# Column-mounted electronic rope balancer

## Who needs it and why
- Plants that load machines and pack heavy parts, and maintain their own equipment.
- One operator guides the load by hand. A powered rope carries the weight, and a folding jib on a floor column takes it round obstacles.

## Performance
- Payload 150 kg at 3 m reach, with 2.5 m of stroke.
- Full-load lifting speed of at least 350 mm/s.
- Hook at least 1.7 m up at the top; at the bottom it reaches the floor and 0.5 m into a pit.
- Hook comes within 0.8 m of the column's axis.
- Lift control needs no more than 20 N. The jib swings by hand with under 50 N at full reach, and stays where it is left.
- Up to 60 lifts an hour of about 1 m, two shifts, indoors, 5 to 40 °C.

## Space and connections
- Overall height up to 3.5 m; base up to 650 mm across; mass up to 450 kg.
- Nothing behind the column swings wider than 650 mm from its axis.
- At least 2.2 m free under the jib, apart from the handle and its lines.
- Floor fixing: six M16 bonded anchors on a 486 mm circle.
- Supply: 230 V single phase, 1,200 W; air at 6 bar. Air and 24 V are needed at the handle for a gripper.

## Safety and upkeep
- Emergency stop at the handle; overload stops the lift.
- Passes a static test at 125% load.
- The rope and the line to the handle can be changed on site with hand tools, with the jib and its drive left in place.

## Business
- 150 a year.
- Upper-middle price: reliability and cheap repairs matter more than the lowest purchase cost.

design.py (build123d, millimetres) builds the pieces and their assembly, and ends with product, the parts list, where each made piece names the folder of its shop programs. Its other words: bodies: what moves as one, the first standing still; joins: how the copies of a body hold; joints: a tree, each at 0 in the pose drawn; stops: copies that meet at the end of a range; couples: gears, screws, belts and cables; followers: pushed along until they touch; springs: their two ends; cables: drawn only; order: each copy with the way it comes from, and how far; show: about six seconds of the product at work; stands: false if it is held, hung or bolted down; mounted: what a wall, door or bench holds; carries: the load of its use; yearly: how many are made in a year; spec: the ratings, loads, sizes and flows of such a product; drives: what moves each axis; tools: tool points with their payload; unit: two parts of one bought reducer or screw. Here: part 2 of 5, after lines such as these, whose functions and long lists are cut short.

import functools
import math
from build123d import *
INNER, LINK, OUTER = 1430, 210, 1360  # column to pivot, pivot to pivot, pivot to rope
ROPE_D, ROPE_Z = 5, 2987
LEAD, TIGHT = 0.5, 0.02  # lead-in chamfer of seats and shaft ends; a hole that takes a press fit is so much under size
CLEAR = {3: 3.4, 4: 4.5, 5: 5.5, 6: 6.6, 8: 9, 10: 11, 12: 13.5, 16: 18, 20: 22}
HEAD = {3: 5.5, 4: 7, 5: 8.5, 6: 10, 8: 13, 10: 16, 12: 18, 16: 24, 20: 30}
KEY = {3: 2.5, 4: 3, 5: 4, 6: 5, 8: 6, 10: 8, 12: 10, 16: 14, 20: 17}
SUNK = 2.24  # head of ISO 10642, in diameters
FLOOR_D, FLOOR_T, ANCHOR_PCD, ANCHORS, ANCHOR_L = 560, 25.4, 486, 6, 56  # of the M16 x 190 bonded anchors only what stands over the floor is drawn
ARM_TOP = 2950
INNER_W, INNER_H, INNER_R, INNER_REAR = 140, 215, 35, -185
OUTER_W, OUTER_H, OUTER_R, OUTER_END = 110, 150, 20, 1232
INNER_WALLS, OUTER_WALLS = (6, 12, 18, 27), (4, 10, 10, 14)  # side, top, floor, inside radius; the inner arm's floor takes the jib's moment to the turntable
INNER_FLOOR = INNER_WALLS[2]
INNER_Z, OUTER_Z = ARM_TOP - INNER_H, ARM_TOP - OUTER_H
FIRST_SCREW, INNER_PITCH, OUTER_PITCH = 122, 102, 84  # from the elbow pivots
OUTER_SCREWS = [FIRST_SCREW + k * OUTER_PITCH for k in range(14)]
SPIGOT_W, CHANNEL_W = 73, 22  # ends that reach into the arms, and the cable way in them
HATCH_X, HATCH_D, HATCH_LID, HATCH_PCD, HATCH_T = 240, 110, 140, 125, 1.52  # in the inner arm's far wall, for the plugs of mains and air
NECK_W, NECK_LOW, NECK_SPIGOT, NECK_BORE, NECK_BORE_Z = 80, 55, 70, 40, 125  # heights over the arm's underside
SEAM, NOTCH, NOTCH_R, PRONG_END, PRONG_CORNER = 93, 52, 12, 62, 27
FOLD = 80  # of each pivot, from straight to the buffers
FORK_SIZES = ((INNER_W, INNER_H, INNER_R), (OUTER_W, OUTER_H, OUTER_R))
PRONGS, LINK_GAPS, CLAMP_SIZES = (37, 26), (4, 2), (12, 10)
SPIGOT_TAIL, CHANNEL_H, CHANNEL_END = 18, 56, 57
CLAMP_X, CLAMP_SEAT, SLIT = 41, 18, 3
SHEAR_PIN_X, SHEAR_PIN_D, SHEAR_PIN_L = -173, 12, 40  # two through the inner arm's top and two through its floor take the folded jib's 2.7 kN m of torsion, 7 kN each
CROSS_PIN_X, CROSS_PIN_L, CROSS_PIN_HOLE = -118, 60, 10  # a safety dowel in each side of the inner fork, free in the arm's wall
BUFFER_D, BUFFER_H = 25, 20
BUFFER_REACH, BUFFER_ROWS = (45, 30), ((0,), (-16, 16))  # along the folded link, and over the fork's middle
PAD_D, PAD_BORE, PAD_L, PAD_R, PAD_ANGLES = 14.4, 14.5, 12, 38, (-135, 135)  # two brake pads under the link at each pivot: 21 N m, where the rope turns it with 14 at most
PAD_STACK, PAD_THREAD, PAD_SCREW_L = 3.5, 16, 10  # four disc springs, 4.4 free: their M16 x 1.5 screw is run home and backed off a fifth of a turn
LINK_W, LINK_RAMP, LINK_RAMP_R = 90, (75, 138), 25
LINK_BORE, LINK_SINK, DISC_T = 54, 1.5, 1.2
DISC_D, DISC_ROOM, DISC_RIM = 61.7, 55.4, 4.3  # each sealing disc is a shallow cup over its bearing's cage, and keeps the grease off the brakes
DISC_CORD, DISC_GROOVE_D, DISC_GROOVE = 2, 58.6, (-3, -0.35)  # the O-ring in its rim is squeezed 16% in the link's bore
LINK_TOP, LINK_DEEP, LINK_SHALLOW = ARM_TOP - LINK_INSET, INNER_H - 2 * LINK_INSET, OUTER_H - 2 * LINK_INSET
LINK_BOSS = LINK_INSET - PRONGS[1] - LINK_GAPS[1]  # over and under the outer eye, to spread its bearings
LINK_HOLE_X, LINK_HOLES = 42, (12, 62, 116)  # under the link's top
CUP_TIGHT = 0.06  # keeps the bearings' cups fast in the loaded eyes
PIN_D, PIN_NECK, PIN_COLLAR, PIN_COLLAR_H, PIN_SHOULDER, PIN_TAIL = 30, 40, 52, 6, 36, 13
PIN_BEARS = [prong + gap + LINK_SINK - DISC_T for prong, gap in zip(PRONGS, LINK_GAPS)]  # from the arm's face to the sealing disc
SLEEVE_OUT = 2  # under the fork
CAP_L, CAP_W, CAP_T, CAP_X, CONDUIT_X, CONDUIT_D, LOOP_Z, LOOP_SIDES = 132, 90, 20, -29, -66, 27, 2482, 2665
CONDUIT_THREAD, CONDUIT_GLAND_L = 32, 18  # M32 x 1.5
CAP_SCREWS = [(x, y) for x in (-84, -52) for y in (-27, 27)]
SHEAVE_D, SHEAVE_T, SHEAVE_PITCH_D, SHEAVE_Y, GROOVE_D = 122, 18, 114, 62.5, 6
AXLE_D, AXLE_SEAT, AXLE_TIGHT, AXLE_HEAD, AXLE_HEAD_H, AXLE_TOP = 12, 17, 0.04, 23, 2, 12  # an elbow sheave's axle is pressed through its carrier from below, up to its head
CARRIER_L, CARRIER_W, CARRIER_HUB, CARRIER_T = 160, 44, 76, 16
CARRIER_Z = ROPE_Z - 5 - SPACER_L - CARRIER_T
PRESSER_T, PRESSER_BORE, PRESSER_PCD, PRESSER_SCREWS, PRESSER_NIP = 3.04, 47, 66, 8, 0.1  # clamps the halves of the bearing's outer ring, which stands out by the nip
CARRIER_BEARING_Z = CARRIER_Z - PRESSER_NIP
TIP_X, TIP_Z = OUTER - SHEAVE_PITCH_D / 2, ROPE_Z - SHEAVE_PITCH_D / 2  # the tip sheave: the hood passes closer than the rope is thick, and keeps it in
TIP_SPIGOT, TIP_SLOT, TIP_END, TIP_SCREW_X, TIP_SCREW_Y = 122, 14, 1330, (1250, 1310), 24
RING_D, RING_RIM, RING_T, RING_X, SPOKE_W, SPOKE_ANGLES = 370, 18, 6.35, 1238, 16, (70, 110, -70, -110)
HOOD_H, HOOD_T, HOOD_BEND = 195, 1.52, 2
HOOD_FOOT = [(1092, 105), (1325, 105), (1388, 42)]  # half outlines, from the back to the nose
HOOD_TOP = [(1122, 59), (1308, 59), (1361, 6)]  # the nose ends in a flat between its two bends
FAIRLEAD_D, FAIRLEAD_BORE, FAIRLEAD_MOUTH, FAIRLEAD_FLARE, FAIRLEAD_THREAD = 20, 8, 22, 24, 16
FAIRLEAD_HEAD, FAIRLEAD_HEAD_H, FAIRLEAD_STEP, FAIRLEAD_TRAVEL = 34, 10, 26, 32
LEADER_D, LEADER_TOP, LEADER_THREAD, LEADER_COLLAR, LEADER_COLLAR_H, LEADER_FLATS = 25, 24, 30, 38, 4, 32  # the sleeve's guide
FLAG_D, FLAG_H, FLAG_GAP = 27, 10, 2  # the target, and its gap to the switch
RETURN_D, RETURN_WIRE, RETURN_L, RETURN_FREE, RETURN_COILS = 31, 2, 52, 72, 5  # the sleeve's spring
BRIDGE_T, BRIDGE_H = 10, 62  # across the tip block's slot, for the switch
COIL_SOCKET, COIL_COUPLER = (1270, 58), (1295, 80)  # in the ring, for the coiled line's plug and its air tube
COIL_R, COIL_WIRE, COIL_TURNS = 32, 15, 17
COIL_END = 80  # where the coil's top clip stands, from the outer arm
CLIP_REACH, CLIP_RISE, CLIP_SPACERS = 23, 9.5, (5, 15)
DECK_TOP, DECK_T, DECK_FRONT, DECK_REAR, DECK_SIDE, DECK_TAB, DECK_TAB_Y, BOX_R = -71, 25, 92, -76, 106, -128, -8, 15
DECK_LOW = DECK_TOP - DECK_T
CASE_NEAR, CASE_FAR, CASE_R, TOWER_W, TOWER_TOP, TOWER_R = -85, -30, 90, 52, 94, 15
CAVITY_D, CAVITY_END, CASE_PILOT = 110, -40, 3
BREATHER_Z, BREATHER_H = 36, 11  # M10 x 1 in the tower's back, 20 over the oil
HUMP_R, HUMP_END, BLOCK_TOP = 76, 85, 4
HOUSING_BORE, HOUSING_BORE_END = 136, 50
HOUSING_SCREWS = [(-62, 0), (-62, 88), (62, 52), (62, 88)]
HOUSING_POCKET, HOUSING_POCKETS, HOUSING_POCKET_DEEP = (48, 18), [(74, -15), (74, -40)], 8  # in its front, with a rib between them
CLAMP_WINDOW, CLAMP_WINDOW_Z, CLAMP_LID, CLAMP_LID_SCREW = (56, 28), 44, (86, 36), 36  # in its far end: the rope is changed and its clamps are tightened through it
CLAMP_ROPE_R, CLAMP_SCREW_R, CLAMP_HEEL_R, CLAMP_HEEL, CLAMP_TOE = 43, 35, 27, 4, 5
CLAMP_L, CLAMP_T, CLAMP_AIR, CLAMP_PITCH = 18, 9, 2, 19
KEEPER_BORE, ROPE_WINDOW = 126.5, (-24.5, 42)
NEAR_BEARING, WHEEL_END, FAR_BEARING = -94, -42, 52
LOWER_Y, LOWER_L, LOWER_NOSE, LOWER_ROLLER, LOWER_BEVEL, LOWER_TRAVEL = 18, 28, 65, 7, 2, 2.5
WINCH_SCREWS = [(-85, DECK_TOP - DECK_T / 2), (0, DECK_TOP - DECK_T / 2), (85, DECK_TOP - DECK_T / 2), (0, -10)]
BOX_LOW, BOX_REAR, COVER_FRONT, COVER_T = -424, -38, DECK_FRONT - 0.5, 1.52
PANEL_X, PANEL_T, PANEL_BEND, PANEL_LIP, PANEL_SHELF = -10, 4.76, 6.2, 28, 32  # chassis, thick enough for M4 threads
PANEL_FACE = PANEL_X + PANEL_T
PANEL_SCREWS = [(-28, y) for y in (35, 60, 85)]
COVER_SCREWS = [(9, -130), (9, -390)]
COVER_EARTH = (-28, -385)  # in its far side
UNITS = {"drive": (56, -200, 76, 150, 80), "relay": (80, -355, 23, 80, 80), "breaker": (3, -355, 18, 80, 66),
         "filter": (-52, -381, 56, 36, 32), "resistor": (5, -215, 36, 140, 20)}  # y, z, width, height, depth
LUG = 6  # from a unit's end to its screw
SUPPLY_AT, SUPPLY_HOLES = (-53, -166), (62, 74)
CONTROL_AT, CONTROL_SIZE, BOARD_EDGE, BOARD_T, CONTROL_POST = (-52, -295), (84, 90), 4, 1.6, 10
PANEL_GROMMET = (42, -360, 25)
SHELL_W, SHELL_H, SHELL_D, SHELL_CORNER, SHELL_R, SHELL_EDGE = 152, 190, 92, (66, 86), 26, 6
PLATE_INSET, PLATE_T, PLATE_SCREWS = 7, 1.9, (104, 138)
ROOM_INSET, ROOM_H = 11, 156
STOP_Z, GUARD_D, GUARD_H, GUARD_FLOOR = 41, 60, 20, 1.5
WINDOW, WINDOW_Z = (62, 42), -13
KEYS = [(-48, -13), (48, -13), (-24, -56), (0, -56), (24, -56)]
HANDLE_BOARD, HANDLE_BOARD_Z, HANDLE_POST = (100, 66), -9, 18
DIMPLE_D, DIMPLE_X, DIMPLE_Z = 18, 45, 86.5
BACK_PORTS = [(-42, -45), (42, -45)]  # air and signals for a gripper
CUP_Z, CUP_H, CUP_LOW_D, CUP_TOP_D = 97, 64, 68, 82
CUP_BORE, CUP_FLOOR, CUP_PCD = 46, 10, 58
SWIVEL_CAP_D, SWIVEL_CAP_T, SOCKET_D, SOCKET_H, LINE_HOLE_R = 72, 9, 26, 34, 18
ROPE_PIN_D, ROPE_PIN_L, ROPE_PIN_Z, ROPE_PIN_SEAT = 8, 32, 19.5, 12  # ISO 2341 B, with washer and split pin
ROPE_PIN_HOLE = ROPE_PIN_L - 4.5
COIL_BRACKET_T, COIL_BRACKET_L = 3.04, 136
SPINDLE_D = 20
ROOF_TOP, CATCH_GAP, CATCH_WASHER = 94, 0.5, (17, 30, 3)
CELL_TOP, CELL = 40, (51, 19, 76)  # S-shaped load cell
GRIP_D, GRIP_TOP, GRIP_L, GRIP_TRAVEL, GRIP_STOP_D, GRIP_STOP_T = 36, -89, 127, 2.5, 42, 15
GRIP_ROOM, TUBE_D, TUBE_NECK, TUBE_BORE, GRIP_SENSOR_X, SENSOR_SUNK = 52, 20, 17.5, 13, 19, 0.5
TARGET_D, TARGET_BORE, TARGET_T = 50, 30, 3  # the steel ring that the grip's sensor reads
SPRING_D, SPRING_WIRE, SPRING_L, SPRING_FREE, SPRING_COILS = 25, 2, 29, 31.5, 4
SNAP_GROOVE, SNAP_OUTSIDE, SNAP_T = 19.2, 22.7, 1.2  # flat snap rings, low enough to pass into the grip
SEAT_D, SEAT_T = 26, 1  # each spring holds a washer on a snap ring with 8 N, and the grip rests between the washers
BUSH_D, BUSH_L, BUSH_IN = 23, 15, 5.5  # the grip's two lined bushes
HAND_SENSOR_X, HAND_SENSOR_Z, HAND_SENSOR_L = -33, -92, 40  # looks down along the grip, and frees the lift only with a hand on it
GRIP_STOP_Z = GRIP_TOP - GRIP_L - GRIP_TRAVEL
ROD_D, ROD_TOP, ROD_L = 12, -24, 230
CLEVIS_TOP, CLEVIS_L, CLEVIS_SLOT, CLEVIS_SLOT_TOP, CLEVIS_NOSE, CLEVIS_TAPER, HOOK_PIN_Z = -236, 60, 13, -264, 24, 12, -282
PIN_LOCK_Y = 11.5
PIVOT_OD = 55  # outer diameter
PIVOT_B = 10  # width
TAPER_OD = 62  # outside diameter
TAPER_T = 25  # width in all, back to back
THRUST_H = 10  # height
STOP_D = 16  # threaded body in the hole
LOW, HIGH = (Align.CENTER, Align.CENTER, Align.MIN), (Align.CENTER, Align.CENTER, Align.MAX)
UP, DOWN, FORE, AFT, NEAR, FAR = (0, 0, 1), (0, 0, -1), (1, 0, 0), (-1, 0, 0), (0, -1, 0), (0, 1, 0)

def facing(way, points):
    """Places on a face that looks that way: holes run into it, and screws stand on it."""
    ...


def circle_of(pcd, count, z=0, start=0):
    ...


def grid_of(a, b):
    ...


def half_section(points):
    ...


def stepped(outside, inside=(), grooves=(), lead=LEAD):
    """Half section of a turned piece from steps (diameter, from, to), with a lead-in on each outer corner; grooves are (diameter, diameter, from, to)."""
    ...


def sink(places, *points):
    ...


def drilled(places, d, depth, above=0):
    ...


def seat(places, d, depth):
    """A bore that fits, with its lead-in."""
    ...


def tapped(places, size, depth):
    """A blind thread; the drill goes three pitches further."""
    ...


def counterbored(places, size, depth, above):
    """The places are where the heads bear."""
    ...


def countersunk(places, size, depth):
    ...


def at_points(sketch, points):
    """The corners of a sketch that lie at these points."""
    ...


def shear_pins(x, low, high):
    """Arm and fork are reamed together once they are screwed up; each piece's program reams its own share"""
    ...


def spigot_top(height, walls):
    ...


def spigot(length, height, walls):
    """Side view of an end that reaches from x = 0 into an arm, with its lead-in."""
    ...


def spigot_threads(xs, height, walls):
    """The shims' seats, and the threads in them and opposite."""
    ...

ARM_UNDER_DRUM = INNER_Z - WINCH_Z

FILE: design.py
def make_rope_clamp():
    """Its screw is the z axis; the heel lies toward +x and the rope toward -x."""
    rope, heel = CLAMP_SCREW_R - CLAMP_ROPE_R, CLAMP_SCREW_R - CLAMP_HEEL_R
    toe, back = rope - CLAMP_TOE, heel + CLAMP_HEEL / 2
    with BuildPart() as clamp:
        with BuildSketch():
            with Locations(((toe + back) / 2, 0)):
                RectangleRounded(back - toe, CLAMP_L, 2)
        extrude(amount=CLAMP_T)
        with BuildSketch(Plane.XZ):
            with Locations((back - CLAMP_HEEL, 0)):
                Rectangle(back - toe, CLAMP_AIR, align=(Align.MAX, Align.MIN))
            with Locations((rope, 0)):
                SlotOverall(2 * ROPE_D, ROPE_D, rotation=90)
        extrude(amount=CLAMP_L, both=True, mode=Mode.SUBTRACT)
        Hole(CLEAR[6] / 2)
    return clamp.part


KEEPER_Y = CASE_FAR + CASE_PILOT


def make_rope_keeper():
    """A liner close round the drum, so that no turn can cross another; its z is the winch's y, its y points down."""
    with BuildPart() as keeper:
        revolve(stepped([(HOUSING_BORE - 0.2, KEEPER_Y + 0.2, HOUSING_BORE_END)], [(KEEPER_BORE, KEEPER_Y, HOUSING_BORE_END)]), Axis.Z)
        with BuildSketch(Plane.XZ.offset(-45)):
            with Locations((30, sum(ROPE_WINDOW) / 2)):
                RectangleRounded(56, ROPE_WINDOW[1] - ROPE_WINDOW[0], 5)
        extrude(amount=-30, mode=Mode.SUBTRACT)
        drilled(facing(AFT, [(-HOUSING_BORE / 2, 0, LOWER_Y)]), 12.5, 10)  # the lower limit switch keys it
    return keeper.part


def make_drum_housing():
    with BuildPart() as housing:
        with BuildSketch(Plane.XZ.offset(-CASE_FAR)):
            Polygon((-HUMP_R, DECK_TOP), (DECK_FRONT, DECK_TOP), (DECK_FRONT, BLOCK_TOP), (-HUMP_R, BLOCK_TOP), align=None)
        extrude(amount=CASE_FAR - DECK_SIDE + 2)
        with BuildSketch(Plane.XZ.offset(-CASE_FAR)) as hump:
            with BuildLine():
                Polyline((-HUMP_R, BLOCK_TOP), (-HUMP_R, 0), (DECK_FRONT, 0), (DECK_FRONT, BLOCK_TOP), (HUMP_R, BLOCK_TOP))
                ThreePointArc((HUMP_R, BLOCK_TOP), (0, HUMP_R), (-HUMP_R, BLOCK_TOP))
            make_face()
            fillet(at_points(hump, [(HUMP_R, BLOCK_TOP)]), 12)
        extrude(amount=CASE_FAR - HUMP_END)
        mouth = facing(NEAR, [(0, CASE_FAR, 0)])
        seat(mouth, HOUSING_BORE, HOUSING_BORE_END - CASE_FAR)
        seat(facing(NEAR, [(0, HOUSING_BORE_END, 0)]), 52, FAR_BEARING + 19 - HOUSING_BORE_END)  # 6205, free to slide
        with BuildSketch(Plane.XY.offset(DECK_TOP)):
            with Locations((DECK_FRONT / 2 + 10, sum(ROPE_WINDOW) / 2)):
                RectangleRounded(DECK_FRONT + 20, ROPE_WINDOW[1] - ROPE_WINDOW[0], 7)
        extrude(amount=20, mode=Mode.SUBTRACT)
        tapped(facing(DOWN, [(x, y, DECK_TOP) for x, y in HOUSING_SCREWS]), 6, 12)
        tapped(facing(FORE, [(DECK_FRONT, *WINCH_SCREWS[3])]), 8, 15)
        drilled(facing(AFT, [(-HUMP_R, LOWER_Y, 0)]), 12, 12)  # M12 x 1
        with BuildSketch(Plane.YZ.offset(DECK_FRONT)):
            with Locations(*HOUSING_POCKETS):
                RectangleRounded(*HOUSING_POCKET, 7)
        extrude(amount=-HOUSING_POCKET_DEEP, mode=Mode.SUBTRACT)
        with BuildSketch(Plane.XZ.offset(-HUMP_END)):
            with Locations((0, CLAMP_WINDOW_Z)):
                RectangleRounded(*CLAMP_WINDOW, 8)
        extrude(amount=HUMP_END - HOUSING_BORE_END, mode=Mode.SUBTRACT)
        tapped(facing(FAR, [(side * CLAMP_LID_SCREW, HUMP_END, CLAMP_WINDOW_Z) for side in (-1, 1)]), 4, 8)
    return housing.part


def make_clamp_lid():
    with BuildPart() as lid:
        with BuildSketch():
            RectangleRounded(*CLAMP_LID, 8)
            with GridLocations(2 * CLAMP_LID_SCREW, 0, 2, 1):
                Circle(CLEAR[4] / 2, mode=Mode.SUBTRACT)
        extrude(amount=HATCH_T)
    return lid.part


def unit_screws(name):
    y, z, _, height, _ = UNITS[name]
    return [(y, z + way * (height / 2 + LUG)) for way in (-1, 1)]


SUPPLY_SCREWS = [(SUPPLY_AT[0] + y, SUPPLY_AT[1] + z) for y, z in grid_of(*SUPPLY_HOLES)]
CONTROL_HOLES = grid_of(*(size - 2 * BOARD_EDGE for size in CONTROL_SIZE))
CONTROL_SCREWS = [(CONTROL_AT[0] + y, CONTROL_AT[1] + z) for y, z in CONTROL_HOLES]
PANEL_SIDE = DECK_SIDE - COVER_T
PANEL_FLOOR_END, PANEL_SHELF_Y = COVER_FRONT - COVER_T - 1, (22, 95)
PANEL_INSET = PANEL_T + PANEL_BEND + 0.5  # flanges stop short of the next bend, by less than a finger passes
VENT = (60, 6)
FLOOR_VENTS = [(x, y) for x in (30, 45, 60, 75) for y in (-45, 45)]
EARTH_AT, BOND_AT = (45, -405), (62, -385)  # for the mains' earth core and, on the back, for the cover's strap


def bend(corner, across, along):
    """Section of a square bend whose outside corner lies at that point, with legs of these signed lengths."""
    (u, v), su, sv = corner, math.copysign(PANEL_T, across), math.copysign(PANEL_T, along)
    with BuildSketch() as section:
        Polygon((u, v), (u + across, v), (u + across, v + sv), (u + su, v + sv), (u + su, v + along), (u, v + along), align=None)
        fillet(at_points(section, [(u, v)]), PANEL_BEND + PANEL_T)
        fillet(at_points(section, [(u + su, v + sv)]), PANEL_BEND)
    return section.sketch


def make_chassis():
    low, high, half = BOX_LOW + PANEL_INSET, DECK_LOW - PANEL_INSET, PANEL_SIDE - PANEL_INSET
    with BuildPart() as chassis:
        with Locations((PANEL_X + PANEL_T / 2, 0, low)):
            Box(PANEL_T, 2 * half, high - low, align=LOW)
        for side in (-1, 1):
            extrude(Plane.XY.offset(low) * bend((PANEL_X, side * PANEL_SIDE), PANEL_LIP, -side * PANEL_INSET), high - low, dir=UP)
        extrude(Plane.XZ.offset(half) * bend((PANEL_X, BOX_LOW), PANEL_FLOOR_END - PANEL_X, PANEL_INSET), 2 * half, dir=FAR)
        extrude(Plane.XZ.offset(-PANEL_SHELF_Y[0]) * bend((PANEL_FACE, DECK_LOW), -PANEL_SHELF, -PANEL_INSET), PANEL_SHELF_Y[1] - PANEL_SHELF_Y[0], dir=FAR)
        with BuildSketch(Plane.XY.offset(BOX_LOW)):
            with Locations(*FLOOR_VENTS):
                SlotOverall(*VENT, rotation=90)
        extrude(amount=PANEL_T, mode=Mode.SUBTRACT)
        holes = [(4, [at for name in UNITS for at in unit_screws(name)] + [EARTH_AT, BOND_AT]), (CLEAR[3], SUPPLY_SCREWS), (4.2, CONTROL_SCREWS), (PANEL_GROMMET[2], [PANEL_GROMMET[:2]])]
        for d, places in holes:
            drilled(facing(FORE, [(PANEL_FACE, y, z) for y, z in places]), d, PANEL_T)
        drilled(facing(UP, [(x, y, DECK_LOW) for x, y in PANEL_SCREWS]), CLEAR[6], PANEL_T)
        for way in (NEAR, FAR):
            drilled(facing(way, [(x, way[1] * PANEL_SIDE, z) for x, z in COVER_SCREWS]), 4, PANEL_T)
    return chassis.part


def cover_notch():
    """Open at the top, so that the cover slides down off the cables."""
    with BuildSketch() as notch:
        with Locations((0, DECK_LOW)):
            SlotCenterPoint((0, 0), (0, ARM_UNDER_DRUM + NECK_BORE_Z - DECK_LOW), NECK_BORE + 4)
    return notch.sketch


def make_winch_cover():
    with BuildPart() as cover:
        with BuildSketch(Plane.XY.offset(BOX_LOW)):
            RectangleRounded(2 * COVER_FRONT, 2 * DECK_SIDE, BOX_R)
            RectangleRounded(2 * (COVER_FRONT - COVER_T), 2 * PANEL_SIDE, BOX_R - COVER_T, mode=Mode.SUBTRACT)
            with Locations((BOX_REAR, 0)):
                Rectangle(DECK_FRONT, 3 * DECK_SIDE, align=(Align.MAX, Align.CENTER), mode=Mode.SUBTRACT)
        extrude(amount=DECK_LOW - BOX_LOW - 0.5)
        extrude(Plane.YZ.offset(COVER_FRONT) * cover_notch(), -COVER_T, mode=Mode.SUBTRACT)
        for way in (NEAR, FAR):
            drilled(facing(way, [(x, way[1] * DECK_SIDE, z) for x, z in COVER_SCREWS]), 5, COVER_T)
        drilled(facing(FAR, [(COVER_EARTH[0], DECK_SIDE, COVER_EARTH[1])]), CLEAR[4], COVER_T)
    return cover.part


def board(size):
    with BuildPart() as bare:
        with BuildSketch():
            RectangleRounded(*size, 2)
            with Locations(*grid_of(size[0] - 2 * BOARD_EDGE, size[1] - 2 * BOARD_EDGE)):
                Circle(3.2 / 2, mode=Mode.SUBTRACT)
        extrude(amount=BOARD_T)
    return bare.part


def make_control_board():
    return board(CONTROL_SIZE)


def make_handle_board():
    return board(HANDLE_BOARD)


# ---- Elbow
def buffers(k):
    """Each stands square to the link's side, as that lies at the end of the fold."""
    return [Rot(0, 0, side * FOLD) * place for side in (-1, 1)
            for place in facing((0, -side, 0), [(BUFFER_REACH[k], side * (LINK_W / 2 + BUFFER_H), FORK_SIZES[k][1] / 2 + z) for z in BUFFER_ROWS[k]])]


def clamp_screws(k):
    return facing(NEAR, [(CLAMP_X, -CLAMP_SEAT, z) for z in (PRONGS[k] / 2, FORK_SIZES[k][1] - PRONGS[k] / 2)])


PADS = [circle_of(2 * PAD_R, 1, start=angle)[0][:2] for angle in PAD_ANGLES]
PAD_FEET = [prong + gap - PAD_L for prong, gap in zip(PRONGS, LINK_GAPS)]


def fork(k, walls, pitch):
    """The inner (0) or the outer (1) fork. The pivot is the z axis, and the arm lies toward -x."""
    (width, height, radius), prong, clamp = FORK_SIZES[k], PRONGS[k], CLAMP_SIZES[k]
    tail = FIRST_SCREW + pitch + SPIGOT_TAIL
    with BuildPart() as part:
        with BuildSketch(Plane.YZ.offset(-SEAM)):
            with Locations((0, height / 2)):
                RectangleRounded(width, height, radius)
        extrude(amount=SEAM + PRONG_END)
        with BuildSketch() as plan:
            Rectangle(2 * SEAM, width)
            with Locations((PRONG_END, 0)):
                Rectangle(SEAM, width, align=(Align.MIN, Align.CENTER), mode=Mode.SUBTRACT)
            chamfer(plan.vertices().group_by(Axis.X)[-1], PRONG_CORNER)
        extrude(amount=height, mode=Mode.INTERSECT)
        with BuildSketch(Plane.XZ):
            with Locations((-NOTCH, height / 2)):
                RectangleRounded(3 * PRONG_END, height - 2 * prong, NOTCH_R, align=(Align.MIN, Align.CENTER))
        extrude(amount=width, both=True, mode=Mode.SUBTRACT)
        extrude(Plane.XZ * Pos(-SEAM, 0) * spigot(SEAM - tail, height, walls), SPIGOT_W / 2, both=True)
        with BuildSketch():
            with Locations((-CHANNEL_END, 0)):
                SlotOverall(2 * tail, CHANNEL_W, align=(Align.MAX, Align.CENTER))
        extrude(amount=CHANNEL_H, mode=Mode.SUBTRACT)
        seat(facing(UP, [(0, 0, height)]) + facing(DOWN, [(0, 0, 0)]), PIN_NECK, prong)
        with Locations((PRONG_END / 2, 0, 0)):
            Box(PRONG_END, SLIT, height, align=LOW, mode=Mode.SUBTRACT)
        counterbored(clamp_screws(k), clamp, CLAMP_SEAT, width)
        tapped([place * Pos(0, 0, -CLAMP_SEAT) for place in clamp_screws(k)], clamp, 25)
        drilled(buffers(k), BUFFER_D + 1, 0, BUFFER_H)
        tapped(buffers(k), 8, 12)
        drilled(facing(DOWN, PADS), PAD_BORE, prong)
        drilled(facing(DOWN, PADS), PAD_THREAD, PAD_FEET[k] - 1)
        tapped(facing(DOWN, CAP_SCREWS), 6, 12)
        spigot_threads([-FIRST_SCREW, -FIRST_SCREW - pitch], height, walls)
    return part.part


FORK_WINDOW = (-178, 120)


def make_inner_fork():
    with BuildPart() as part:
        add(fork(0, INNER_WALLS, INNER_PITCH))
        with BuildSketch(Plane.XZ):
            with Locations(FORK_WINDOW):
                RectangleRounded(86, 90, 15)  # saves weight
        extrude(amount=SPIGOT_W, both=True, mode=Mode.SUBTRACT)
        drilled(facing(NEAR, [(CROSS_PIN_X, -SPIGOT_W / 2, INNER_H / 2)]), 8 - TIGHT, SPIGOT_W)
        top = spigot_top(INNER_H, INNER_WALLS)
        for place, outside in zip(shear_pins(SHEAR_PIN_X, INNER_FLOOR, top), [INNER_H - top] * 2 + [INNER_FLOOR] * 2):
            seat([place], SHEAR_PIN_D - TIGHT, SHEAR_PIN_L - outside + 1)
    return part.part


def make_outer_fork():
    return fork(1, OUTER_WALLS, OUTER_PITCH)


def make_brake_pad():
    with BuildPart() as pad:
        revolve(stepped([(PAD_D, 0, PAD_L)]), Axis.Z)
    return pad.part


LINK_ENDS = ((0, 0, -LINK_DEEP), (LINK, LINK_BOSS, -LINK_SHALLOW - LINK_BOSS))  # each eye's place, top and underside
LINK_PLUGS = [place for way in (NEAR, FAR) for place in facing(way, [(x, way[1] * LINK_W / 2, (top + low) / 2) for x, top, low in LINK_ENDS])]


def make_link():
    """Its top is z = 0, and the inner pivot is the z axis."""
    ramp = [(LINK_RAMP[0], -LINK_DEEP), (LINK_RAMP[1], -LINK_SHALLOW)]
    with BuildPart() as link:
        with BuildSketch():
            SlotCenterPoint((LINK / 2, 0), (0, 0), LINK_W)
        extrude(amount=-LINK_DEEP)
        with BuildSketch(Plane.XZ) as side:
            Polygon((-LINK_W, 0), (-LINK_W, -LINK_DEEP), *ramp, (LINK + LINK_W, -LINK_SHALLOW), (LINK + LINK_W, 0), align=None)
            fillet(at_points(side, ramp), LINK_RAMP_R)
        extrude(amount=LINK_W, both=True, mode=Mode.INTERSECT)
        with Locations((LINK, 0, LINK_BOSS)):
            Cylinder(LINK_W / 2, LINK_SHALLOW + 2 * LINK_BOSS, align=HIGH)
        for x, top, low in LINK_ENDS:
            seat(facing(UP, [(x, 0, top)]) + facing(DOWN, [(x, 0, low)]), TAPER_OD - CUP_TIGHT, TAPER_T + LINK_SINK)
            drilled(facing(UP, [(x, 0, top)]), LINK_BORE, top - low)
        drilled(LINK_PLUGS, 6, LINK_W / 2)  # grease goes in at the near ports, and the surplus leaves by the far ones
        tapped(facing(NEAR, [(LINK_HOLE_X, -LINK_W / 2, -z) for z in LINK_HOLES]), 8, 12)
        tapped(facing(NEAR, [(0, -LINK_W / 2, -z) for z in LINK_HOLES[::2]]), 6, 4)
    return link.part


def make_sealing_disc():
    """z = 0 lies on the back of the bearing's cone."""
    with BuildPart() as disc:
        revolve(stepped([(DISC_D, -DISC_RIM, DISC_T)], [(DISC_ROOM, -DISC_RIM, 0), (PIN_D + 0.05, 0, DISC_T)], [(DISC_GROOVE_D, DISC_D, *DISC_GROOVE)], lead=0.3), Axis.Z)
    return disc.part


def elbow_pin(k):
    """z = 0 is the top of the fork."""
    height, bears, ring = FORK_SIZES[k][1], PIN_BEARS[k], CARRIER_BEARING_Z - ARM_TOP
    with BuildPart() as pin:
        revolve(stepped([(PIN_D, -height - PIN_TAIL, -height + 4), (PIN_D - 0.03, -height, 0), (PIN_D + 0.015, bears - height, 0), (PIN_NECK - 0.02, -bears, 0), (PIN_COLLAR, 0, PIN_COLLAR_H), (PIN_SHOULDER, 0, ring),
                         (PIN_D - 0.01, 0, ring + PIVOT_B + 4.5)],
                        grooves=[(28.6, PIN_D, ring + PIVOT_B, ring + PIVOT_B + 1.6), (PIN_D - 2.4, PIN_D, -height + 3, -height + 6.15)]), Axis.Z)  # M30 x 1.5 under the relief
    return pin.part


def make_inner_pin():
    return elbow_pin(0)


def make_outer_pin():
    return elbow_pin(1)


def pin_sleeve(k):
    """z = 0 is the underside of the fork."""
    with BuildPart() as sleeve:
        revolve(stepped([(PIN_NECK - 0.02, -SLEEVE_OUT, PIN_BEARS[k])], [(PIN_D, -SLEEVE_OUT, PIN_BEARS[k])]), Axis.Z)
    return sleeve.part


def make_pin_sleeve():
    return pin_sleeve(0)


def make_outer_pin_sleeve():
    return pin_sleeve(1)


def make_fork_cap():
    with BuildPart() as cap:
        with BuildSketch() as outline:
            with Locations((CAP_X, 0)):
                Rectangle(CAP_L, CAP_W)
            chamfer(outline.vertices().group_by(Axis.X)[-1], 16)
            fillet(outline.vertices(), 4)
        extrude(amount=-CAP_T)
        drilled(facing(UP, [(0, 0, 0)]), 54, PIN_TAIL + 3)  # room for the locknut
        drilled(facing(DOWN, [(CONDUIT_X, 0, -CAP_T)]), CONDUIT_THREAD, CAP_T)  # for the conduit's gland
        drilled(facing(UP, PADS), 10, CAP_T)  # for the key that sets the brakes
        counterbored(facing(DOWN, [(x, y, 10 - CAP_T) for x, y in CAP_SCREWS]), 6, CAP_T, 10)
    return cap.part

PRESSER_AT = circle_of(PRESSER_PCD, PRESSER_SCREWS, start=180 / PRESSER_SCREWS)


def make_sheave_carrier():
    with BuildPart() as carrier:
        with BuildSketch() as outline:
            SlotOverall(CARRIER_L + 10, CARRIER_W, rotation=90)
            Circle(CARRIER_HUB / 2)
            fillet([v for v in outline.vertices() if abs(math.hypot(v.X, v.Y) - CARRIER_HUB / 2) < 0.01 and abs(v.Y) > 1], 15)
        extrude(amount=CARRIER_T)
        seat(facing(DOWN, [(0, 0, 0)]), PIVOT_OD, PIVOT_B - PRESSER_NIP)
        Hole(PRESSER_BORE / 2)
        tapped(facing(DOWN, PRESSER_AT), 3, 8)
        axles = [(0, side * SHEAVE_Y, AXLE_HEAD_H) for side in (-1, 1)]
        drilled(facing(DOWN, axles), AXLE_HEAD + 1, 0, AXLE_HEAD_H)
        seat(facing(DOWN, axles), AXLE_SEAT, CARRIER_T)
    return carrier.part


def make_sheave_axle():
    """z = 0 is the rope's plane; the 6201 lies between its shoulder and a circlip."""
    low = CARRIER_Z - ROPE_Z
    _, groove, width, *_ = SHAFT_CLIPS[AXLE_D]
    with BuildPart() as axle:
        revolve(stepped([(AXLE_HEAD, low, low + AXLE_HEAD_H), (AXLE_SEAT + AXLE_TIGHT, low, -5), (AXLE_D - 0.01, low, AXLE_TOP)], grooves=[(groove, AXLE_D, 5, 5 + width)], lead=0.4), Axis.Z)
    return axle.part


def make_bearing_presser():
    with BuildPart() as presser:
        with BuildSketch():
            Circle(CARRIER_HUB / 2)
            Circle(PRESSER_BORE / 2, mode=Mode.SUBTRACT)
        extrude(amount=PRESSER_T)
        countersunk(facing(DOWN, PRESSER_AT), 3, PRESSER_T)
    return presser.part


def make_sheave():
    half, groove = SHEAVE_T / 2, (SHEAVE_PITCH_D - ROPE_D + GROOVE_D) / 2
    with BuildPart() as sheave:
        revolve(stepped([(SHEAVE_D, -half, half)], [(32 - 6 * TIGHT, -half, 5), (27, -half, half)], [(31, 33.7, -6.3, -5)]), Axis.Z)  # 6201 and its circlip
        with BuildSketch(Plane.XZ):
            with Locations((groove - GROOVE_D / 2, 0)):
                SlotOverall(20, GROOVE_D, align=(Align.MIN, Align.CENTER))
        revolve(axis=Axis.Z, mode=Mode.SUBTRACT)
    return sheave.part


# ---- Tip
TIP_SCREWS = [(x, side * TIP_SCREW_Y) for x in TIP_SCREW_X for side in (-1, 1)]
TIP_AXLE_SEAT = 40 - CHANNEL_W / 2  # under the shoulder screw's head
FLAG_Z = LEADER_TOP + FLAG_H / 2


def make_tip_block():
    """x = 0 is the outer arm's end."""
    length, axle = TIP_END - OUTER_END, (TIP_X - OUTER_END, TIP_Z - OUTER_Z)
    with BuildPart() as block:
        with BuildSketch(Plane.XZ) as side:
            Rectangle(length, OUTER_H, align=(Align.MIN, Align.MIN))
            fillet(at_points(side, [(length, OUTER_H)]), 27)
            add(spigot(-TIP_SPIGOT, OUTER_H, OUTER_WALLS))
        extrude(amount=SPIGOT_W / 2, both=True)
        for start, end, low, high in ((-2 * TIP_SPIGOT, length - BRIDGE_T, 0, 40), (-TIP_SLOT, length - BRIDGE_T, 0, BRIDGE_H), (-TIP_SLOT, 2 * length, BRIDGE_H, OUTER_H)):  # cable way and sheave's slot
            with BuildSketch(Plane.XY.offset(low)):
                with Locations((start, 0)):
                    RectangleRounded(end - start, CHANNEL_W, 10, align=(Align.MIN, Align.CENTER))
            extrude(amount=high - low, mode=Mode.SUBTRACT)
        drilled(facing(FORE, [(length, 0, FLAG_Z)]), 12, 2 * BRIDGE_T)  # M12 x 1
        sink(facing(NEAR, [(axle[0], -TIP_AXLE_SEAT, axle[1])]), (10, 10), (10, 0), (6, 0), (6, -TIP_AXLE_SEAT), (5, -TIP_AXLE_SEAT), (5, -SPIGOT_W))
        tapped(facing(DOWN, [(x - OUTER_END, y, 0) for x, y in TIP_SCREWS]), 8, 16)
        spigot_threads([x - OUTER_END for x in OUTER_SCREWS[-2:]], OUTER_H, OUTER_WALLS)
    return block.part


def both_halves(half):
    return [(x - RING_X, -y) for x, y in half] + [(x - RING_X, y) for x, y in half[::-1]]


TOP_CLIP_AT = (OUTER + (COIL_R + CLIP_REACH) * math.cos(math.radians(COIL_END)), (COIL_R + CLIP_REACH) * math.sin(math.radians(COIL_END)))


def make_tip_ring():
    with BuildPart() as ring:
        with BuildSketch():
            Circle(RING_D / 2)
            Circle(RING_D / 2 - RING_RIM, mode=Mode.SUBTRACT)
            for angle in SPOKE_ANGLES:
                Rectangle(RING_D / 2 - 5, SPOKE_W, angle, align=(Align.MIN, Align.CENTER))
            with BuildSketch(mode=Mode.PRIVATE) as floor:
                Polygon(*both_halves([(x + 3 * (x > RING_X), y + 3) for x, y in HOOD_FOOT]), align=None)
                Circle(RING_D / 2 + 3, mode=Mode.INTERSECT)
            add(floor.sketch)
            for (x, y), d in [((OUTER, 0), LEADER_THREAD), (COIL_SOCKET, 16), (COIL_COUPLER, 12), (TOP_CLIP_AT, 5), *[(at, CLEAR[8]) for at in TIP_SCREWS]]:
                with Locations((x - RING_X, y)):
                    Circle(d / 2, mode=Mode.SUBTRACT)
        extrude(amount=RING_T)
    return ring.part


LEADER_LOW = -RING_T - LEADER_COLLAR_H
FAIRLEAD_SEAT = LEADER_LOW - RETURN_L
FAIRLEAD_LOW = FAIRLEAD_SEAT - FAIRLEAD_HEAD_H


def make_fairlead_guide():
    """M30 x 1.5 in the tip ring; here and for the fairlead, z = 0 is the outer arm's underside."""
    with BuildPart() as guide:
        revolve(stepped([(LEADER_COLLAR, LEADER_LOW, -RING_T), (LEADER_THREAD, -RING_T, 2), (LEADER_D, 0, LEADER_TOP)], [(FAIRLEAD_D + 0.2, LEADER_LOW, LEADER_TOP)],
                        [(LEADER_THREAD - 2.4, LEADER_THREAD, -RING_T, 2.15 - RING_T)]), Axis.Z)
        Box(LEADER_FLATS, 2 * LEADER_COLLAR, 4 * LEADER_TOP, mode=Mode.INTERSECT)
    return guide.part


def make_fairlead():
    """M16 x 1.5 at its top."""
    top, throat = LEADER_TOP + FLAG_H, FAIRLEAD_LOW + FAIRLEAD_FLARE
    with BuildPart() as sleeve:
        revolve(stepped([(FAIRLEAD_HEAD, FAIRLEAD_LOW, FAIRLEAD_SEAT), (FAIRLEAD_STEP, FAIRLEAD_SEAT, LEADER_LOW - FAIRLEAD_TRAVEL), (FAIRLEAD_D, FAIRLEAD_SEAT, LEADER_TOP), (FAIRLEAD_THREAD, 0, top)],
                        [(FAIRLEAD_BORE, FAIRLEAD_LOW, top)], [(FAIRLEAD_THREAD - 2.4, FAIRLEAD_THREAD, LEADER_TOP, LEADER_TOP + 2.65)]), Axis.Z)
        with BuildSketch(Plane.XZ):
            with BuildLine():
                flare = TangentArc((FAIRLEAD_BORE / 2, throat), (FAIRLEAD_MOUTH / 2, FAIRLEAD_LOW), tangent=(0, -1))
                Polyline(flare @ 1, (0, FAIRLEAD_LOW), (0, throat), flare @ 0)
            make_face()
        revolve(axis=Axis.Z, mode=Mode.SUBTRACT)
    return sleeve.part


def make_fairlead_target():
    with BuildPart() as target:
        revolve(stepped([(FLAG_D, 0, FLAG_H)], [(FAIRLEAD_THREAD, 0, FLAG_H)]), Axis.Z)
    return target.part


def coil_spring(outside, wire, length):
    with BuildPart() as spring:
        Cylinder(outside / 2, length, align=LOW)
        Hole(outside / 2 - wire)
    return spring.part


def make_fairlead_spring():
    return coil_spring(RETURN_D, RETURN_WIRE, RETURN_L)


def hood_level(z):
    return both_halves([(x0 + (x1 - x0) * z / HOOD_H, y0 + (y1 - y0) * z / HOOD_H) for (x0, y0), (x1, y1) in zip(HOOD_FOOT, HOOD_TOP)])


def hood_facets():
    """The outside of the hood's five facets and its open back, each as a plane that looks out."""
    foot, top = hood_level(0), hood_level(HOOD_H)
    return [Plane(origin=(*a, 0), x_dir=(b[0] - a[0], b[1] - a[1], 0), z_dir=Vector(b[0] - a[0], b[1] - a[1], 0).cross(Vector(c[0] - a[0], c[1] - a[1], HOOD_H)))
            for a, b, c in zip(foot, foot[1:] + foot[:1], top)]


def hood_body(inset, radius):
    with BuildPart() as body:
        Box(2 * RING_D, RING_D, HOOD_H + 20, align=LOW).move(Pos(0, 0, -10))
        for facet in hood_facets()[:-1]:
            split(bisect_by=facet.offset(-inset), keep=Keep.BOTTOM)
        fillet([e for e in body.edges() if e.center().X > 0 and e.bounding_box().size.Z > HOOD_H], radius)
    return body.part


def hood_half(body, side):
    """What lies of a body between the hood's back, its middle, the ring and the lid."""
    with BuildPart() as half:
        add(body)
        split(bisect_by=hood_facets()[-1], keep=Keep.BOTTOM)
        with Locations((0, side * RING_D / 2, 0)):
            Box(2 * RING_D, RING_D, HOOD_H - HOOD_T, align=LOW, mode=Mode.INTERSECT)
    return half.part


def hood_shell():
    with BuildPart() as shell:
        add(hood_body(0, HOOD_BEND + HOOD_T))
        add(hood_body(HOOD_T, HOOD_BEND), mode=Mode.SUBTRACT)
    return shell.part


def make_near_hood():
    return hood_half(hood_shell(), -1)


def make_far_hood():
    return hood_half(hood_shell(), 1)


def make_hood_lid():
    with BuildPart() as lid:
        with BuildSketch() as outline:
            Polygon(*hood_level(HOOD_H - HOOD_T), align=None)
            fillet(outline.vertices(), HOOD_BEND)
        extrude(amount=HOOD_T)
    return lid.part


# ---- Handle
def shell_outline(inset):
    x, z = SHELL_CORNER
    with BuildSketch() as outline:
        with BuildLine():
            for way in (-1, 1):
                ThreePointArc((way * x, -z), (way * SHELL_W / 2, 0), (way * x, z))
                ThreePointArc((-x, way * z), (0, way * SHELL_H / 2), (x, way * z))
        make_face()
        fillet(outline.vertices(), SHELL_R)
        if inset:
            offset(amount=-inset)
    return outline.sketch


PLATE_HOLES = grid_of(*PLATE_SCREWS)
PLATE_SEAT = SHELL_D / 2 - PLATE_T
GRIP_ROOF = GRIP_TOP + GRIP_TRAVEL


def make_handle_shell():
    with BuildPart() as shell:
        extrude(Plane.XZ * shell_outline(0), SHELL_D / 2, both=True)
        fillet(shell.edges().group_by(Axis.Y)[0] + shell.edges().group_by(Axis.Y)[-1], SHELL_EDGE)
        for plane in (Plane.XZ.offset(PLATE_SEAT), Plane.XZ.offset(-SHELL_D / 2)):
            extrude(plane * shell_outline(PLATE_INSET - 0.3), PLATE_T, dir=NEAR, mode=Mode.SUBTRACT)
        with BuildSketch(Plane.XZ) as room:
            add(shell_outline(ROOM_INSET))
            Rectangle(SHELL_W, ROOM_H, mode=Mode.INTERSECT)
            for x, z in PLATE_HOLES:  # corner posts for the plates' screws
                with Locations((x + math.copysign(15, x), z + math.copysign(15, z))):
                    RectangleRounded(40, 40, 5, mode=Mode.SUBTRACT)
            fillet([v for v in room.vertices() if abs(abs(v.Y) - ROOM_H / 2) < 0.01 or abs(v.X) > PLATE_SCREWS[0] / 2 + 1], 6.5)
        extrude(amount=SHELL_D, both=True, mode=Mode.SUBTRACT)
        for way in (NEAR, FAR):
            tapped(facing(way, [(x, way[1] * PLATE_SEAT, z) for x, z in PLATE_HOLES]), 3, 8)
        roof = facing(UP, [(0, 0, ROOF_TOP)])
        drilled(roof, BUSH_D + 3, 0, 2)
        seat(roof, BUSH_D - TIGHT, 20)
        sink(facing(DOWN, [(0, 0, GRIP_ROOF)]), (GRIP_ROOM / 2, 10), (GRIP_ROOM / 2, 0), (TUBE_D / 2, 0), (TUBE_D / 2, -10))  # M20 x 1.5
        drilled(facing(DOWN, [(GRIP_SENSOR_X, 0, GRIP_ROOF)]), 12, 10)  # M12 x 1
        drilled(facing(DOWN, [(HAND_SENSOR_X, 0, -SHELL_H / 2)]), 8, 20)  # M8 x 1
        drilled(facing(UP, [(side * DIMPLE_X, 0, DIMPLE_Z) for side in (-1, 1)]), DIMPLE_D, 0, 10)
    return shell.part


HANDLE_POSTS = [(x, HANDLE_BOARD_Z + z) for x, z in grid_of(*(size - 2 * BOARD_EDGE for size in HANDLE_BOARD))]


def shell_plate(holes, window=None):
    with BuildPart() as plate:
        with BuildSketch():
            add(shell_outline(PLATE_INSET))
            for d, places in [(CLEAR[3], PLATE_HOLES), *holes]:
                with Locations(*places):
                    Circle(d / 2, mode=Mode.SUBTRACT)
            if window:
                with Locations((0, WINDOW_Z)):
                    RectangleRounded(*window, 1, mode=Mode.SUBTRACT)
        extrude(amount=PLATE_T)
    return plate.part


def make_fascia():
    return shell_plate([(STOP_D + 0.2, [(0, STOP_Z)]), (12.2, KEYS), (4.2, HANDLE_POSTS)], WINDOW)


def make_back_plate():
    return shell_plate([(12.2, BACK_PORTS)])


THRUST_Z = CUP_Z + CUP_FLOOR
CAP_Z = CUP_Z + CUP_H


def make_swivel_cup():
    with BuildPart() as cup:
        revolve(stepped([(CUP_TOP_D, 0, CUP_H)], [(23 - TIGHT, 0, CUP_H), (36, CUP_FLOOR, CUP_H), (CUP_BORE, CUP_FLOOR + 8, CUP_H)]), Axis.Z)  # bush, 51104, rotary union
        waist, shoulder = 0.35 * CUP_H, 0.8 * CUP_H
        revolve(half_section([(CUP_LOW_D / 2 - 1, 0), (CUP_TOP_D, 0), (CUP_TOP_D / 2, shoulder), (CUP_LOW_D / 2, waist), (CUP_LOW_D / 2, 1)]), Axis.Z, mode=Mode.SUBTRACT)
        tapped(facing(UP, circle_of(CUP_PCD, 4, CUP_H, 45)), 5, 12)
    return cup.part


TERMINAL_D, TERMINAL_FLOOR = 16, 9
TORQUE_PINS = [(-15, 0), (15, 0)]  # hold the union's stator
LINE_HOLES = [circle_of(2 * LINE_HOLE_R, 1, start=angle)[0][:2] for angle in (-70, -115)]


def make_swivel_cap():
    top = SWIVEL_CAP_T + SOCKET_H
    with BuildPart() as cap:
        revolve(stepped([(SWIVEL_CAP_D, 0, SWIVEL_CAP_T), (CUP_BORE - 0.1, -3, 0), (SOCKET_D, 0, top)]), Axis.Z)
        seat(facing(UP, [(0, 0, top)]), TERMINAL_D + 0.5, top - TERMINAL_FLOOR)
        drilled(facing(UP, circle_of(CUP_PCD, 4, SWIVEL_CAP_T, 45)), CLEAR[5], SWIVEL_CAP_T)
        drilled(facing(UP, [(x, y, SWIVEL_CAP_T) for x, y in LINE_HOLES]), 8, SWIVEL_CAP_T + 3)  # M8 x 1, for the air fitting and the socket
        for way in (FORE, AFT):
            sink(facing(way, [(way[0] * ROPE_PIN_SEAT, 0, ROPE_PIN_Z)]), (9, 2), (9, 0), (ROPE_PIN_D / 2 + 0.05, 0), (ROPE_PIN_D / 2 + 0.05, -ROPE_PIN_SEAT))
        drilled(facing(DOWN, [(x, y, -3) for x, y in TORQUE_PINS]), 4.5, 6)
    return cap.part


def make_coil_bracket():
    with BuildPart() as bracket:
        with BuildSketch():
            Circle(SWIVEL_CAP_D / 2)
            SlotOverall(COIL_BRACKET_L, 22)
            Circle(CUP_BORE / 2 + 0.5, mode=Mode.SUBTRACT)
            with PolarLocations(CUP_PCD / 2, 4, 45):
                Circle(CLEAR[5] / 2, mode=Mode.SUBTRACT)
            with PolarLocations(COIL_R + CLIP_REACH, 2):
                Circle(CLEAR[5] / 2, mode=Mode.SUBTRACT)
        extrude(amount=COIL_BRACKET_T)
    return bracket.part


SPINDLE_HEAD = THRUST_Z + THRUST_H
SPINDLE_TOP, SPINDLE_EXIT = SPINDLE_HEAD + 10, 59
SPINDLE_SHOULDER = ROOM_H / 2 - CATCH_GAP
SPINDLE_NUT_Z = SPINDLE_SHOULDER - CATCH_WASHER[2] - 8


def make_spindle():
    """Threads: M16 x 1.5 under the shell's roof, M12 in the load cell, and M10 inside for the union."""
    shoulder = SPINDLE_SHOULDER
    with BuildPart() as spindle:
        revolve(stepped([(33, SPINDLE_HEAD, SPINDLE_TOP), (SPINDLE_D - 0.02, shoulder, SPINDLE_HEAD), (15.98, SPINDLE_NUT_Z - 0.5, shoulder), (14, CELL_TOP + 12, shoulder), (12, CELL_TOP - 12, shoulder)],
                        grooves=[(13.6, 16, shoulder - 2.65, shoulder), (9.4, 12, CELL_TOP + 8.85, CELL_TOP + 12)]), Axis.Z)
        sink(facing(UP, [(0, 0, SPINDLE_TOP)]), (5, 0), (5, -9), (4.25, -9), (4.25, SPINDLE_EXIT - SPINDLE_TOP), (0, SPINDLE_EXIT - 2.55 - SPINDLE_TOP))
        with BuildSketch(Plane.YZ):
            with Locations((0, SPINDLE_EXIT)):
                SlotOverall(13, 5.5, rotation=90)  # cable and hose leave here
        extrude(amount=SPINDLE_D, both=True, mode=Mode.SUBTRACT)
    return spindle.part


TUBE_TOP, TUBE_END = CELL_TOP - CELL[2] - 6, CLEVIS_TOP
SPRING_SEATS = (GRIP_ROOF - 2 - SPRING_L, GRIP_STOP_Z + SPRING_L)
GRIP_SHOULDERS = (SPRING_SEATS[0] - SEAT_T, SPRING_SEATS[1] + SEAT_T)
SNAP_RINGS = (GRIP_SHOULDERS[0] - SNAP_T, GRIP_SHOULDERS[1])
SNAP_GROOVES = [(SNAP_GROOVE, TUBE_D, z, z + SNAP_T + 0.1) for z in (SNAP_RINGS[0], SNAP_RINGS[1] - 0.1)]
STOP_SCREWS = [Rot(0, 0, turn) * Pos(0, 0, -5.5) * Rot(90, 0, 0) for turn in (0, 120, 240)]  # lock the grip stop on its thread


def make_guide_tube():
    """M20 x 1.5 in the shell and in the grip stop; the clevis draws it up against the nut under the load cell."""
    with BuildPart() as tube:
        revolve(stepped([(TUBE_NECK, GRIP_ROOF, TUBE_TOP), (TUBE_D, GRIP_ROOF, GRIP_ROOF + 11), (SPRING_D + 0.4, GRIP_ROOF - 2, GRIP_ROOF), (TUBE_D - 0.03, TUBE_END, GRIP_ROOF)], [(TUBE_BORE, TUBE_END, 0)],
                        [(17.8, TUBE_D, GRIP_ROOF, GRIP_ROOF + 2.65), (17.8, TUBE_D, GRIP_STOP_Z - 2.65, GRIP_STOP_Z), *SNAP_GROOVES]), Axis.Z)
    return tube.part


def make_grip():
    low = GRIP_TOP - GRIP_L
    with BuildPart() as grip:
        revolve(stepped([(GRIP_D, low, GRIP_TOP - TARGET_T), (TARGET_BORE - 0.08, low, GRIP_TOP)],
                        [(SEAT_D + 0.5, GRIP_SHOULDERS[0], GRIP_TOP), (SEAT_D + 0.5, low, GRIP_SHOULDERS[1]), (BUSH_D - TIGHT, low, GRIP_TOP)]), Axis.Z)
    return grip.part


def make_grip_target():
    with BuildPart() as target:
        revolve(stepped([(TARGET_D, -TARGET_T, 0)], [(TARGET_BORE, -TARGET_T, 0)]), Axis.Z)
    return target.part


def make_grip_spring():
    return coil_spring(SPRING_D, SPRING_WIRE, SPRING_L)


def make_grip_stop():
    with BuildPart() as stop:
        revolve(stepped([(GRIP_STOP_D, -10, 0), (GRIP_D, -GRIP_STOP_T, 0)], [(TUBE_D, -GRIP_STOP_T, 0)], lead=1), Axis.Z)
        drilled(STOP_SCREWS, 4, 0, GRIP_STOP_D)
    return stop.part


def make_load_rod():
    """M12 at both ends."""
    with BuildPart() as rod:
        revolve(stepped([(ROD_D, -ROD_L, 0)], grooves=[(9.4, ROD_D, -25.15, -22), (9.4, ROD_D, 20 - ROD_L, 23.15 - ROD_L)], lead=1), Axis.Z)
    return rod.part


def clevis_section():
    return stepped([(GRIP_D, CLEVIS_TOP - CLEVIS_L, CLEVIS_TOP)])


def make_clevis():
    taper = math.radians(CLEVIS_TAPER)
    x, z, rise = CLEVIS_NOSE / 2 * math.cos(taper), -CLEVIS_NOSE / 2 * math.sin(taper), CLEVIS_L
    with BuildPart() as clevis:
        revolve(clevis_section(), Axis.Z)
        with BuildSketch(Plane.XZ):
            with Locations((0, HOOK_PIN_Z)):
                Circle(CLEVIS_NOSE / 2)
                Polygon((-x, z), (x, z), (x + rise * math.tan(taper), z + rise), (-x - rise * math.tan(taper), z + rise), align=None)
        extrude(amount=GRIP_D, both=True, mode=Mode.INTERSECT)
        with Locations((0, 0, CLEVIS_SLOT_TOP)):
            Box(GRIP_D, CLEVIS_SLOT, CLEVIS_L, align=HIGH, mode=Mode.SUBTRACT)
        tapped(facing(UP, [(0, 0, CLEVIS_TOP)]), 12, 18)
        drilled(facing(NEAR, [(0, -GRIP_D / 2, HOOK_PIN_Z)]), 10 - TIGHT, GRIP_D)
        drilled(facing(FAR, [(0, GRIP_D / 2, CLEVIS_TOP - 9)]), 5, GRIP_D / 2)  # locks the rod
        drilled(facing(DOWN, [(0, PIN_LOCK_Y, HOOK_PIN_Z - CLEVIS_NOSE / 2)]), 4, CLEVIS_NOSE / 2)  # locks the hook's pin
    return clevis.part


# ---- Standard parts
def hex_socket(key, top, depth):
    with BuildSketch(Plane.XY.offset(top)) as socket:
        RegularPolygon(key / 2, 6, major_radius=False)
    extrude(socket.sketch, -depth, mode=Mode.SUBTRACT)


def threaded(size, length, head, key, top, depth):
    """A screw from its head's half outline."""
    tip = min(0.1 * size, 0.6)
    with BuildPart() as screw:
        revolve(half_section([(0, -length), (size / 2 - tip, -length), (size / 2, tip - length), *head, (0, top)]), Axis.Z)
        hex_socket(key, top, depth)
    return screw.part


@functools.cache
def cap_screw(size, length):
    r = HEAD[size] / 2
    return threaded(size, length, [(size / 2, 0), (r, 0), (r, 0.9 * size), (r - 0.1 * size, size)], KEY[size], size, 0.55 * size)


@functools.cache
def sunk_screw(size, length):
    r = SUNK * size / 2
    return threaded(size, length, [(size / 2, size / 2 - r), (r, 0)], {3: 2, 5: 3, 8: 5}[size], 0, 0.44 * size)


@functools.cache
def button_screw(size, length):
    r, top = 0.95 * size, 0.55 * size
    return threaded(size, length, [(size / 2, 0), (r, 0), (r, 0.15 * top), (0.9 * r, 0.45 * top), (0.7 * r, 0.8 * top), (0.45 * r, top)], {3: 2, 4: 2.5, 5: 3}[size], top, 0.33 * size)


@functools.cache
def set_screw(size, length):
    return threaded(size, length, [(size / 2, 0)], size / 2, 0, 0.4 * length)


@functools.cache
def shoulder_screw(shoulder):
    return threaded(10, shoulder + 14, [(5, -shoulder), (5.99, -shoulder), (5.99, 0), (9, 0), (9, 3.5), (8.5, 4)], 6, 4, 3.5)


@functools.cache
def ring(bore, outside, height, lead=0):
    with BuildPart() as part:
        revolve(stepped([(outside, 0, height)], [(bore, 0, height)] if bore else [], lead=lead), Axis.Z)
    return part.part


@functools.cache
def nut(size, flats, height):
    with BuildPart() as part:
        with BuildSketch():
            RegularPolygon(flats / 2, 6, major_radius=False, rotation=30)
            Circle(size / 2, mode=Mode.SUBTRACT)
        extrude(amount=height)
    return part.part


SHAFT_CLIPS = {12: (1, 11.5, 1.1, 3.3, 1.8, 1.7, 1.6), 25: (1.2, 23.9, 1.3, 4.4, 3, 2, 4.2), 30: (1.5, 28.6, 1.6, 5, 3.5, 2, 4.2)}  # DIN 471: thickness, groove, its width, lug, back, hole, gap
BORE_CLIPS = {32: (1.2, 33.7, 1.3, 5.4, 3.2, 2.5, 6.6), 52: (2, 55, 2.15, 6.7, 4.7, 2.5, 7.6)}  # DIN 472: the same


@functools.cache
def shaft_clip(size):
    thickness, groove, _, lug, back, hole, gap = SHAFT_CLIPS[size]
    inner, across = groove / 2, gap / 2 + hole
    with BuildPart() as clip:
        with BuildSketch() as flat:
            with Locations((0, 0.2 * back)):
                Circle(inner + 0.8 * back)
            with Locations((-across, -0.6 * inner), (across, -0.6 * inner)):
                Rectangle(2 * hole, inner + lug, align=(Align.CENTER, Align.MAX))
            Circle(inner + lug, mode=Mode.INTERSECT)
            Circle(inner, mode=Mode.SUBTRACT)
            Rectangle(gap, inner + 2 * lug, align=(Align.CENTER, Align.MAX), mode=Mode.SUBTRACT)
            fillet(flat.vertices(), 0.15 * back)
            with Locations(*[(side * across, -math.sqrt((inner + lug - hole) ** 2 - across ** 2)) for side in (-1, 1)]):
                Circle(hole / 2, mode=Mode.SUBTRACT)
        extrude(amount=thickness)
    return clip.part


@functools.cache
def bore_clip(size):
    thickness, groove, _, lug, back, hole, gap = BORE_CLIPS[size]
    outer, across = groove / 2, gap / 2 + hole
    reach = outer - lug + hole
    turn = math.asin(across / reach)
    with BuildPart() as clip:
        with BuildSketch() as flat:
            Circle(outer + back)
            with Locations((0, -0.2 * back)):
                Circle(outer - 0.8 * back, mode=Mode.SUBTRACT)
            with Locations(Rot(0, 0, math.degrees(turn)) * Pos(-gap / 4, -outer)):
                Rectangle(2 * hole + gap / 2, 2 * lug)
            mirror(about=Plane.YZ)
            Circle(outer, mode=Mode.INTERSECT)
            Rectangle(gap, 2 * outer, align=(Align.CENTER, Align.MAX), mode=Mode.SUBTRACT)
            fillet(flat.vertices(), 0.2 * back)
            with Locations(*[(side * across, -reach * math.cos(turn)) for side in (-1, 1)]):
                Circle(hole / 2, mode=Mode.SUBTRACT)
        extrude(amount=thickness)
    return clip.part


BALL_BEARINGS = {6201: (12, 18.4, 32, 10), 6205: (25, 33.6, 52, 15), 6806: (30, 36, 42, 7), 7203: (17, 28.5, 40, 12)}  # bore, between the rings, outside, width


def inner_ring(number):
    bore, between, _, width = BALL_BEARINGS[number]
    return ring(bore, between, width)


def outer_ring(number):
    _, between, outside, width = BALL_BEARINGS[number]
    return ring(between + 0.1, outside, width, 0.3)


def floating_rings(number):
    """A bearing whose outer ring only its balls hold in place; they are drawn as a band on the inner ring"""
    _, between, _, width = BALL_BEARINGS[number]
    with BuildPart() as inner:
        add(inner_ring(number))
        revolve(stepped([(between + 2.5, 2, width - 2)], [(between - 1, 0, width)], lead=0), Axis.Z)
    with BuildPart() as outer:
        add(outer_ring(number))
        revolve(stepped([(between + 2.6, 1.95, width - 1.95)], lead=0), Axis.Z, mode=Mode.SUBTRACT)
    return inner.part, outer.part


def make_anchor_stud():
    with BuildPart() as stud:
        revolve(stepped([(16, -ANCHOR_L, 0)], lead=0.6), Axis.Z)
    return stud.part


def make_key():
    with BuildPart() as key:
        with BuildSketch(Plane.YZ):
            SlotOverall(32, 8, rotation=90)
        extrude(amount=7)
    return key.part


def make_conduit_gland():
    with BuildPart() as gland:
        revolve(stepped([(CONDUIT_THREAD, 0, CONDUIT_GLAND_L), (CONDUIT_THREAD + 4, -2, 0)], [(CONDUIT_D, -2, 15), (CHANNEL_W, 0, CONDUIT_GLAND_L)]), Axis.Z)
    return gland.part


def shaft_nut(bore, outside, height, slot):
    with BuildPart() as part:
        add(ring(bore, outside, height))
        with PolarLocations(outside / 2, 4):
            Box(4, slot, height, align=LOW, mode=Mode.SUBTRACT)
    return part.part


def shaft_seal(bore, outside):
    """7 wide; its open side, toward +z, faces the oil."""
    lip, rim = bore / 2, outside / 2
    with BuildPart() as seal:
        revolve(half_section([(lip, 4), (lip + 1.5, 0), (rim, 0), (rim, 7), (rim - 2, 7), (rim - 2, 2), (lip + 3, 2), (lip + 3, 6), (lip + 1, 6)]), Axis.Z)
    return seal.part


def make_breather():
    with BuildPart() as breather:
        revolve(stepped([(10, -7, 0), (12, 0, BREATHER_H), (14, BREATHER_H - 5, BREATHER_H)], [(4, -7, BREATHER_H - 2)]), Axis.Z)
        add(nut(10, 14, 4))
        drilled(facing(AFT, [(-7, 0, BREATHER_H - 3)]), 2, 7)
    return breather.part


def make_buffer():
    with BuildPart() as buffer:
        revolve(stepped([(BUFFER_D, 0, BUFFER_H), (8, -10, 0)], lead=0), Axis.Z)
        chamfer(buffer.edges().group_by(Axis.Z)[-1], 1)
    return buffer.part


def make_pivot_seal():
    with BuildPart() as seal:
        with Locations((0, 0, sum(DISC_GROOVE) / 2)):
            Torus((DISC_GROOVE_D + DISC_CORD) / 2, DISC_CORD / 2)
    return seal.part


def make_disc_stack():
    """Four discs 14 x 7.2 x 0.8, each against the next; drawn 0.3 into the pad that they press."""
    disc, cone = (PAD_STACK + 0.3) / 4, (PAD_STACK + 0.3) / 4 - 0.8
    outline = [(7, 0), (7, 0.8), (3.9, disc), (3.6, disc), (3.6, cone), (6.7, 0)]
    with BuildPart() as stack:
        for k in range(4):
            revolve(half_section([(r, k * disc + (disc - h if k % 2 else h)) for r, h in outline]), Axis.Z)
    return stack.part


def make_snap_ring():
    with BuildPart() as snap:
        with BuildSketch():
            Circle(SNAP_OUTSIDE / 2)
            Circle(SNAP_GROOVE / 2, mode=Mode.SUBTRACT)
            Rectangle(SNAP_OUTSIDE, 2, align=(Align.MIN, Align.CENTER), mode=Mode.SUBTRACT)
        extrude(amount=SNAP_T)
    return snap.part


def make_rope_pin():
    with BuildPart() as pin:
        revolve(stepped([(14, -3, 0), (ROPE_PIN_D, 0, ROPE_PIN_L)]), Axis.Z)
        drilled(facing(FAR, [(0, ROPE_PIN_D / 2, ROPE_PIN_HOLE)]), 2, ROPE_PIN_D)
    return pin.part


def make_split_pin():
    """Opened round the rope's pin, which is the z axis."""
    with BuildPart() as pin:
        with BuildSketch():
            Rectangle(1.5, ROPE_PIN_D + 2)
            with Locations((0, ROPE_PIN_D / 2 + 2)):
                Circle(1.8)
                Circle(1, mode=Mode.SUBTRACT)
            with Locations((0, -ROPE_PIN_D / 2 - 0.6)):
                for turn in (-60, 60):
                    Rectangle(0.75, 8, turn, align=(Align.CENTER, Align.MAX))
        extrude(amount=0.6, both=True)
    return pin.part


def grommet(hole, panel):
    with BuildPart() as part:
        revolve(stepped([(hole + 3, -2, panel + 2)], [(hole - 4, -2, panel + 2)], [(hole, hole + 3, 0, panel)]), Axis.Z)
    return part.part
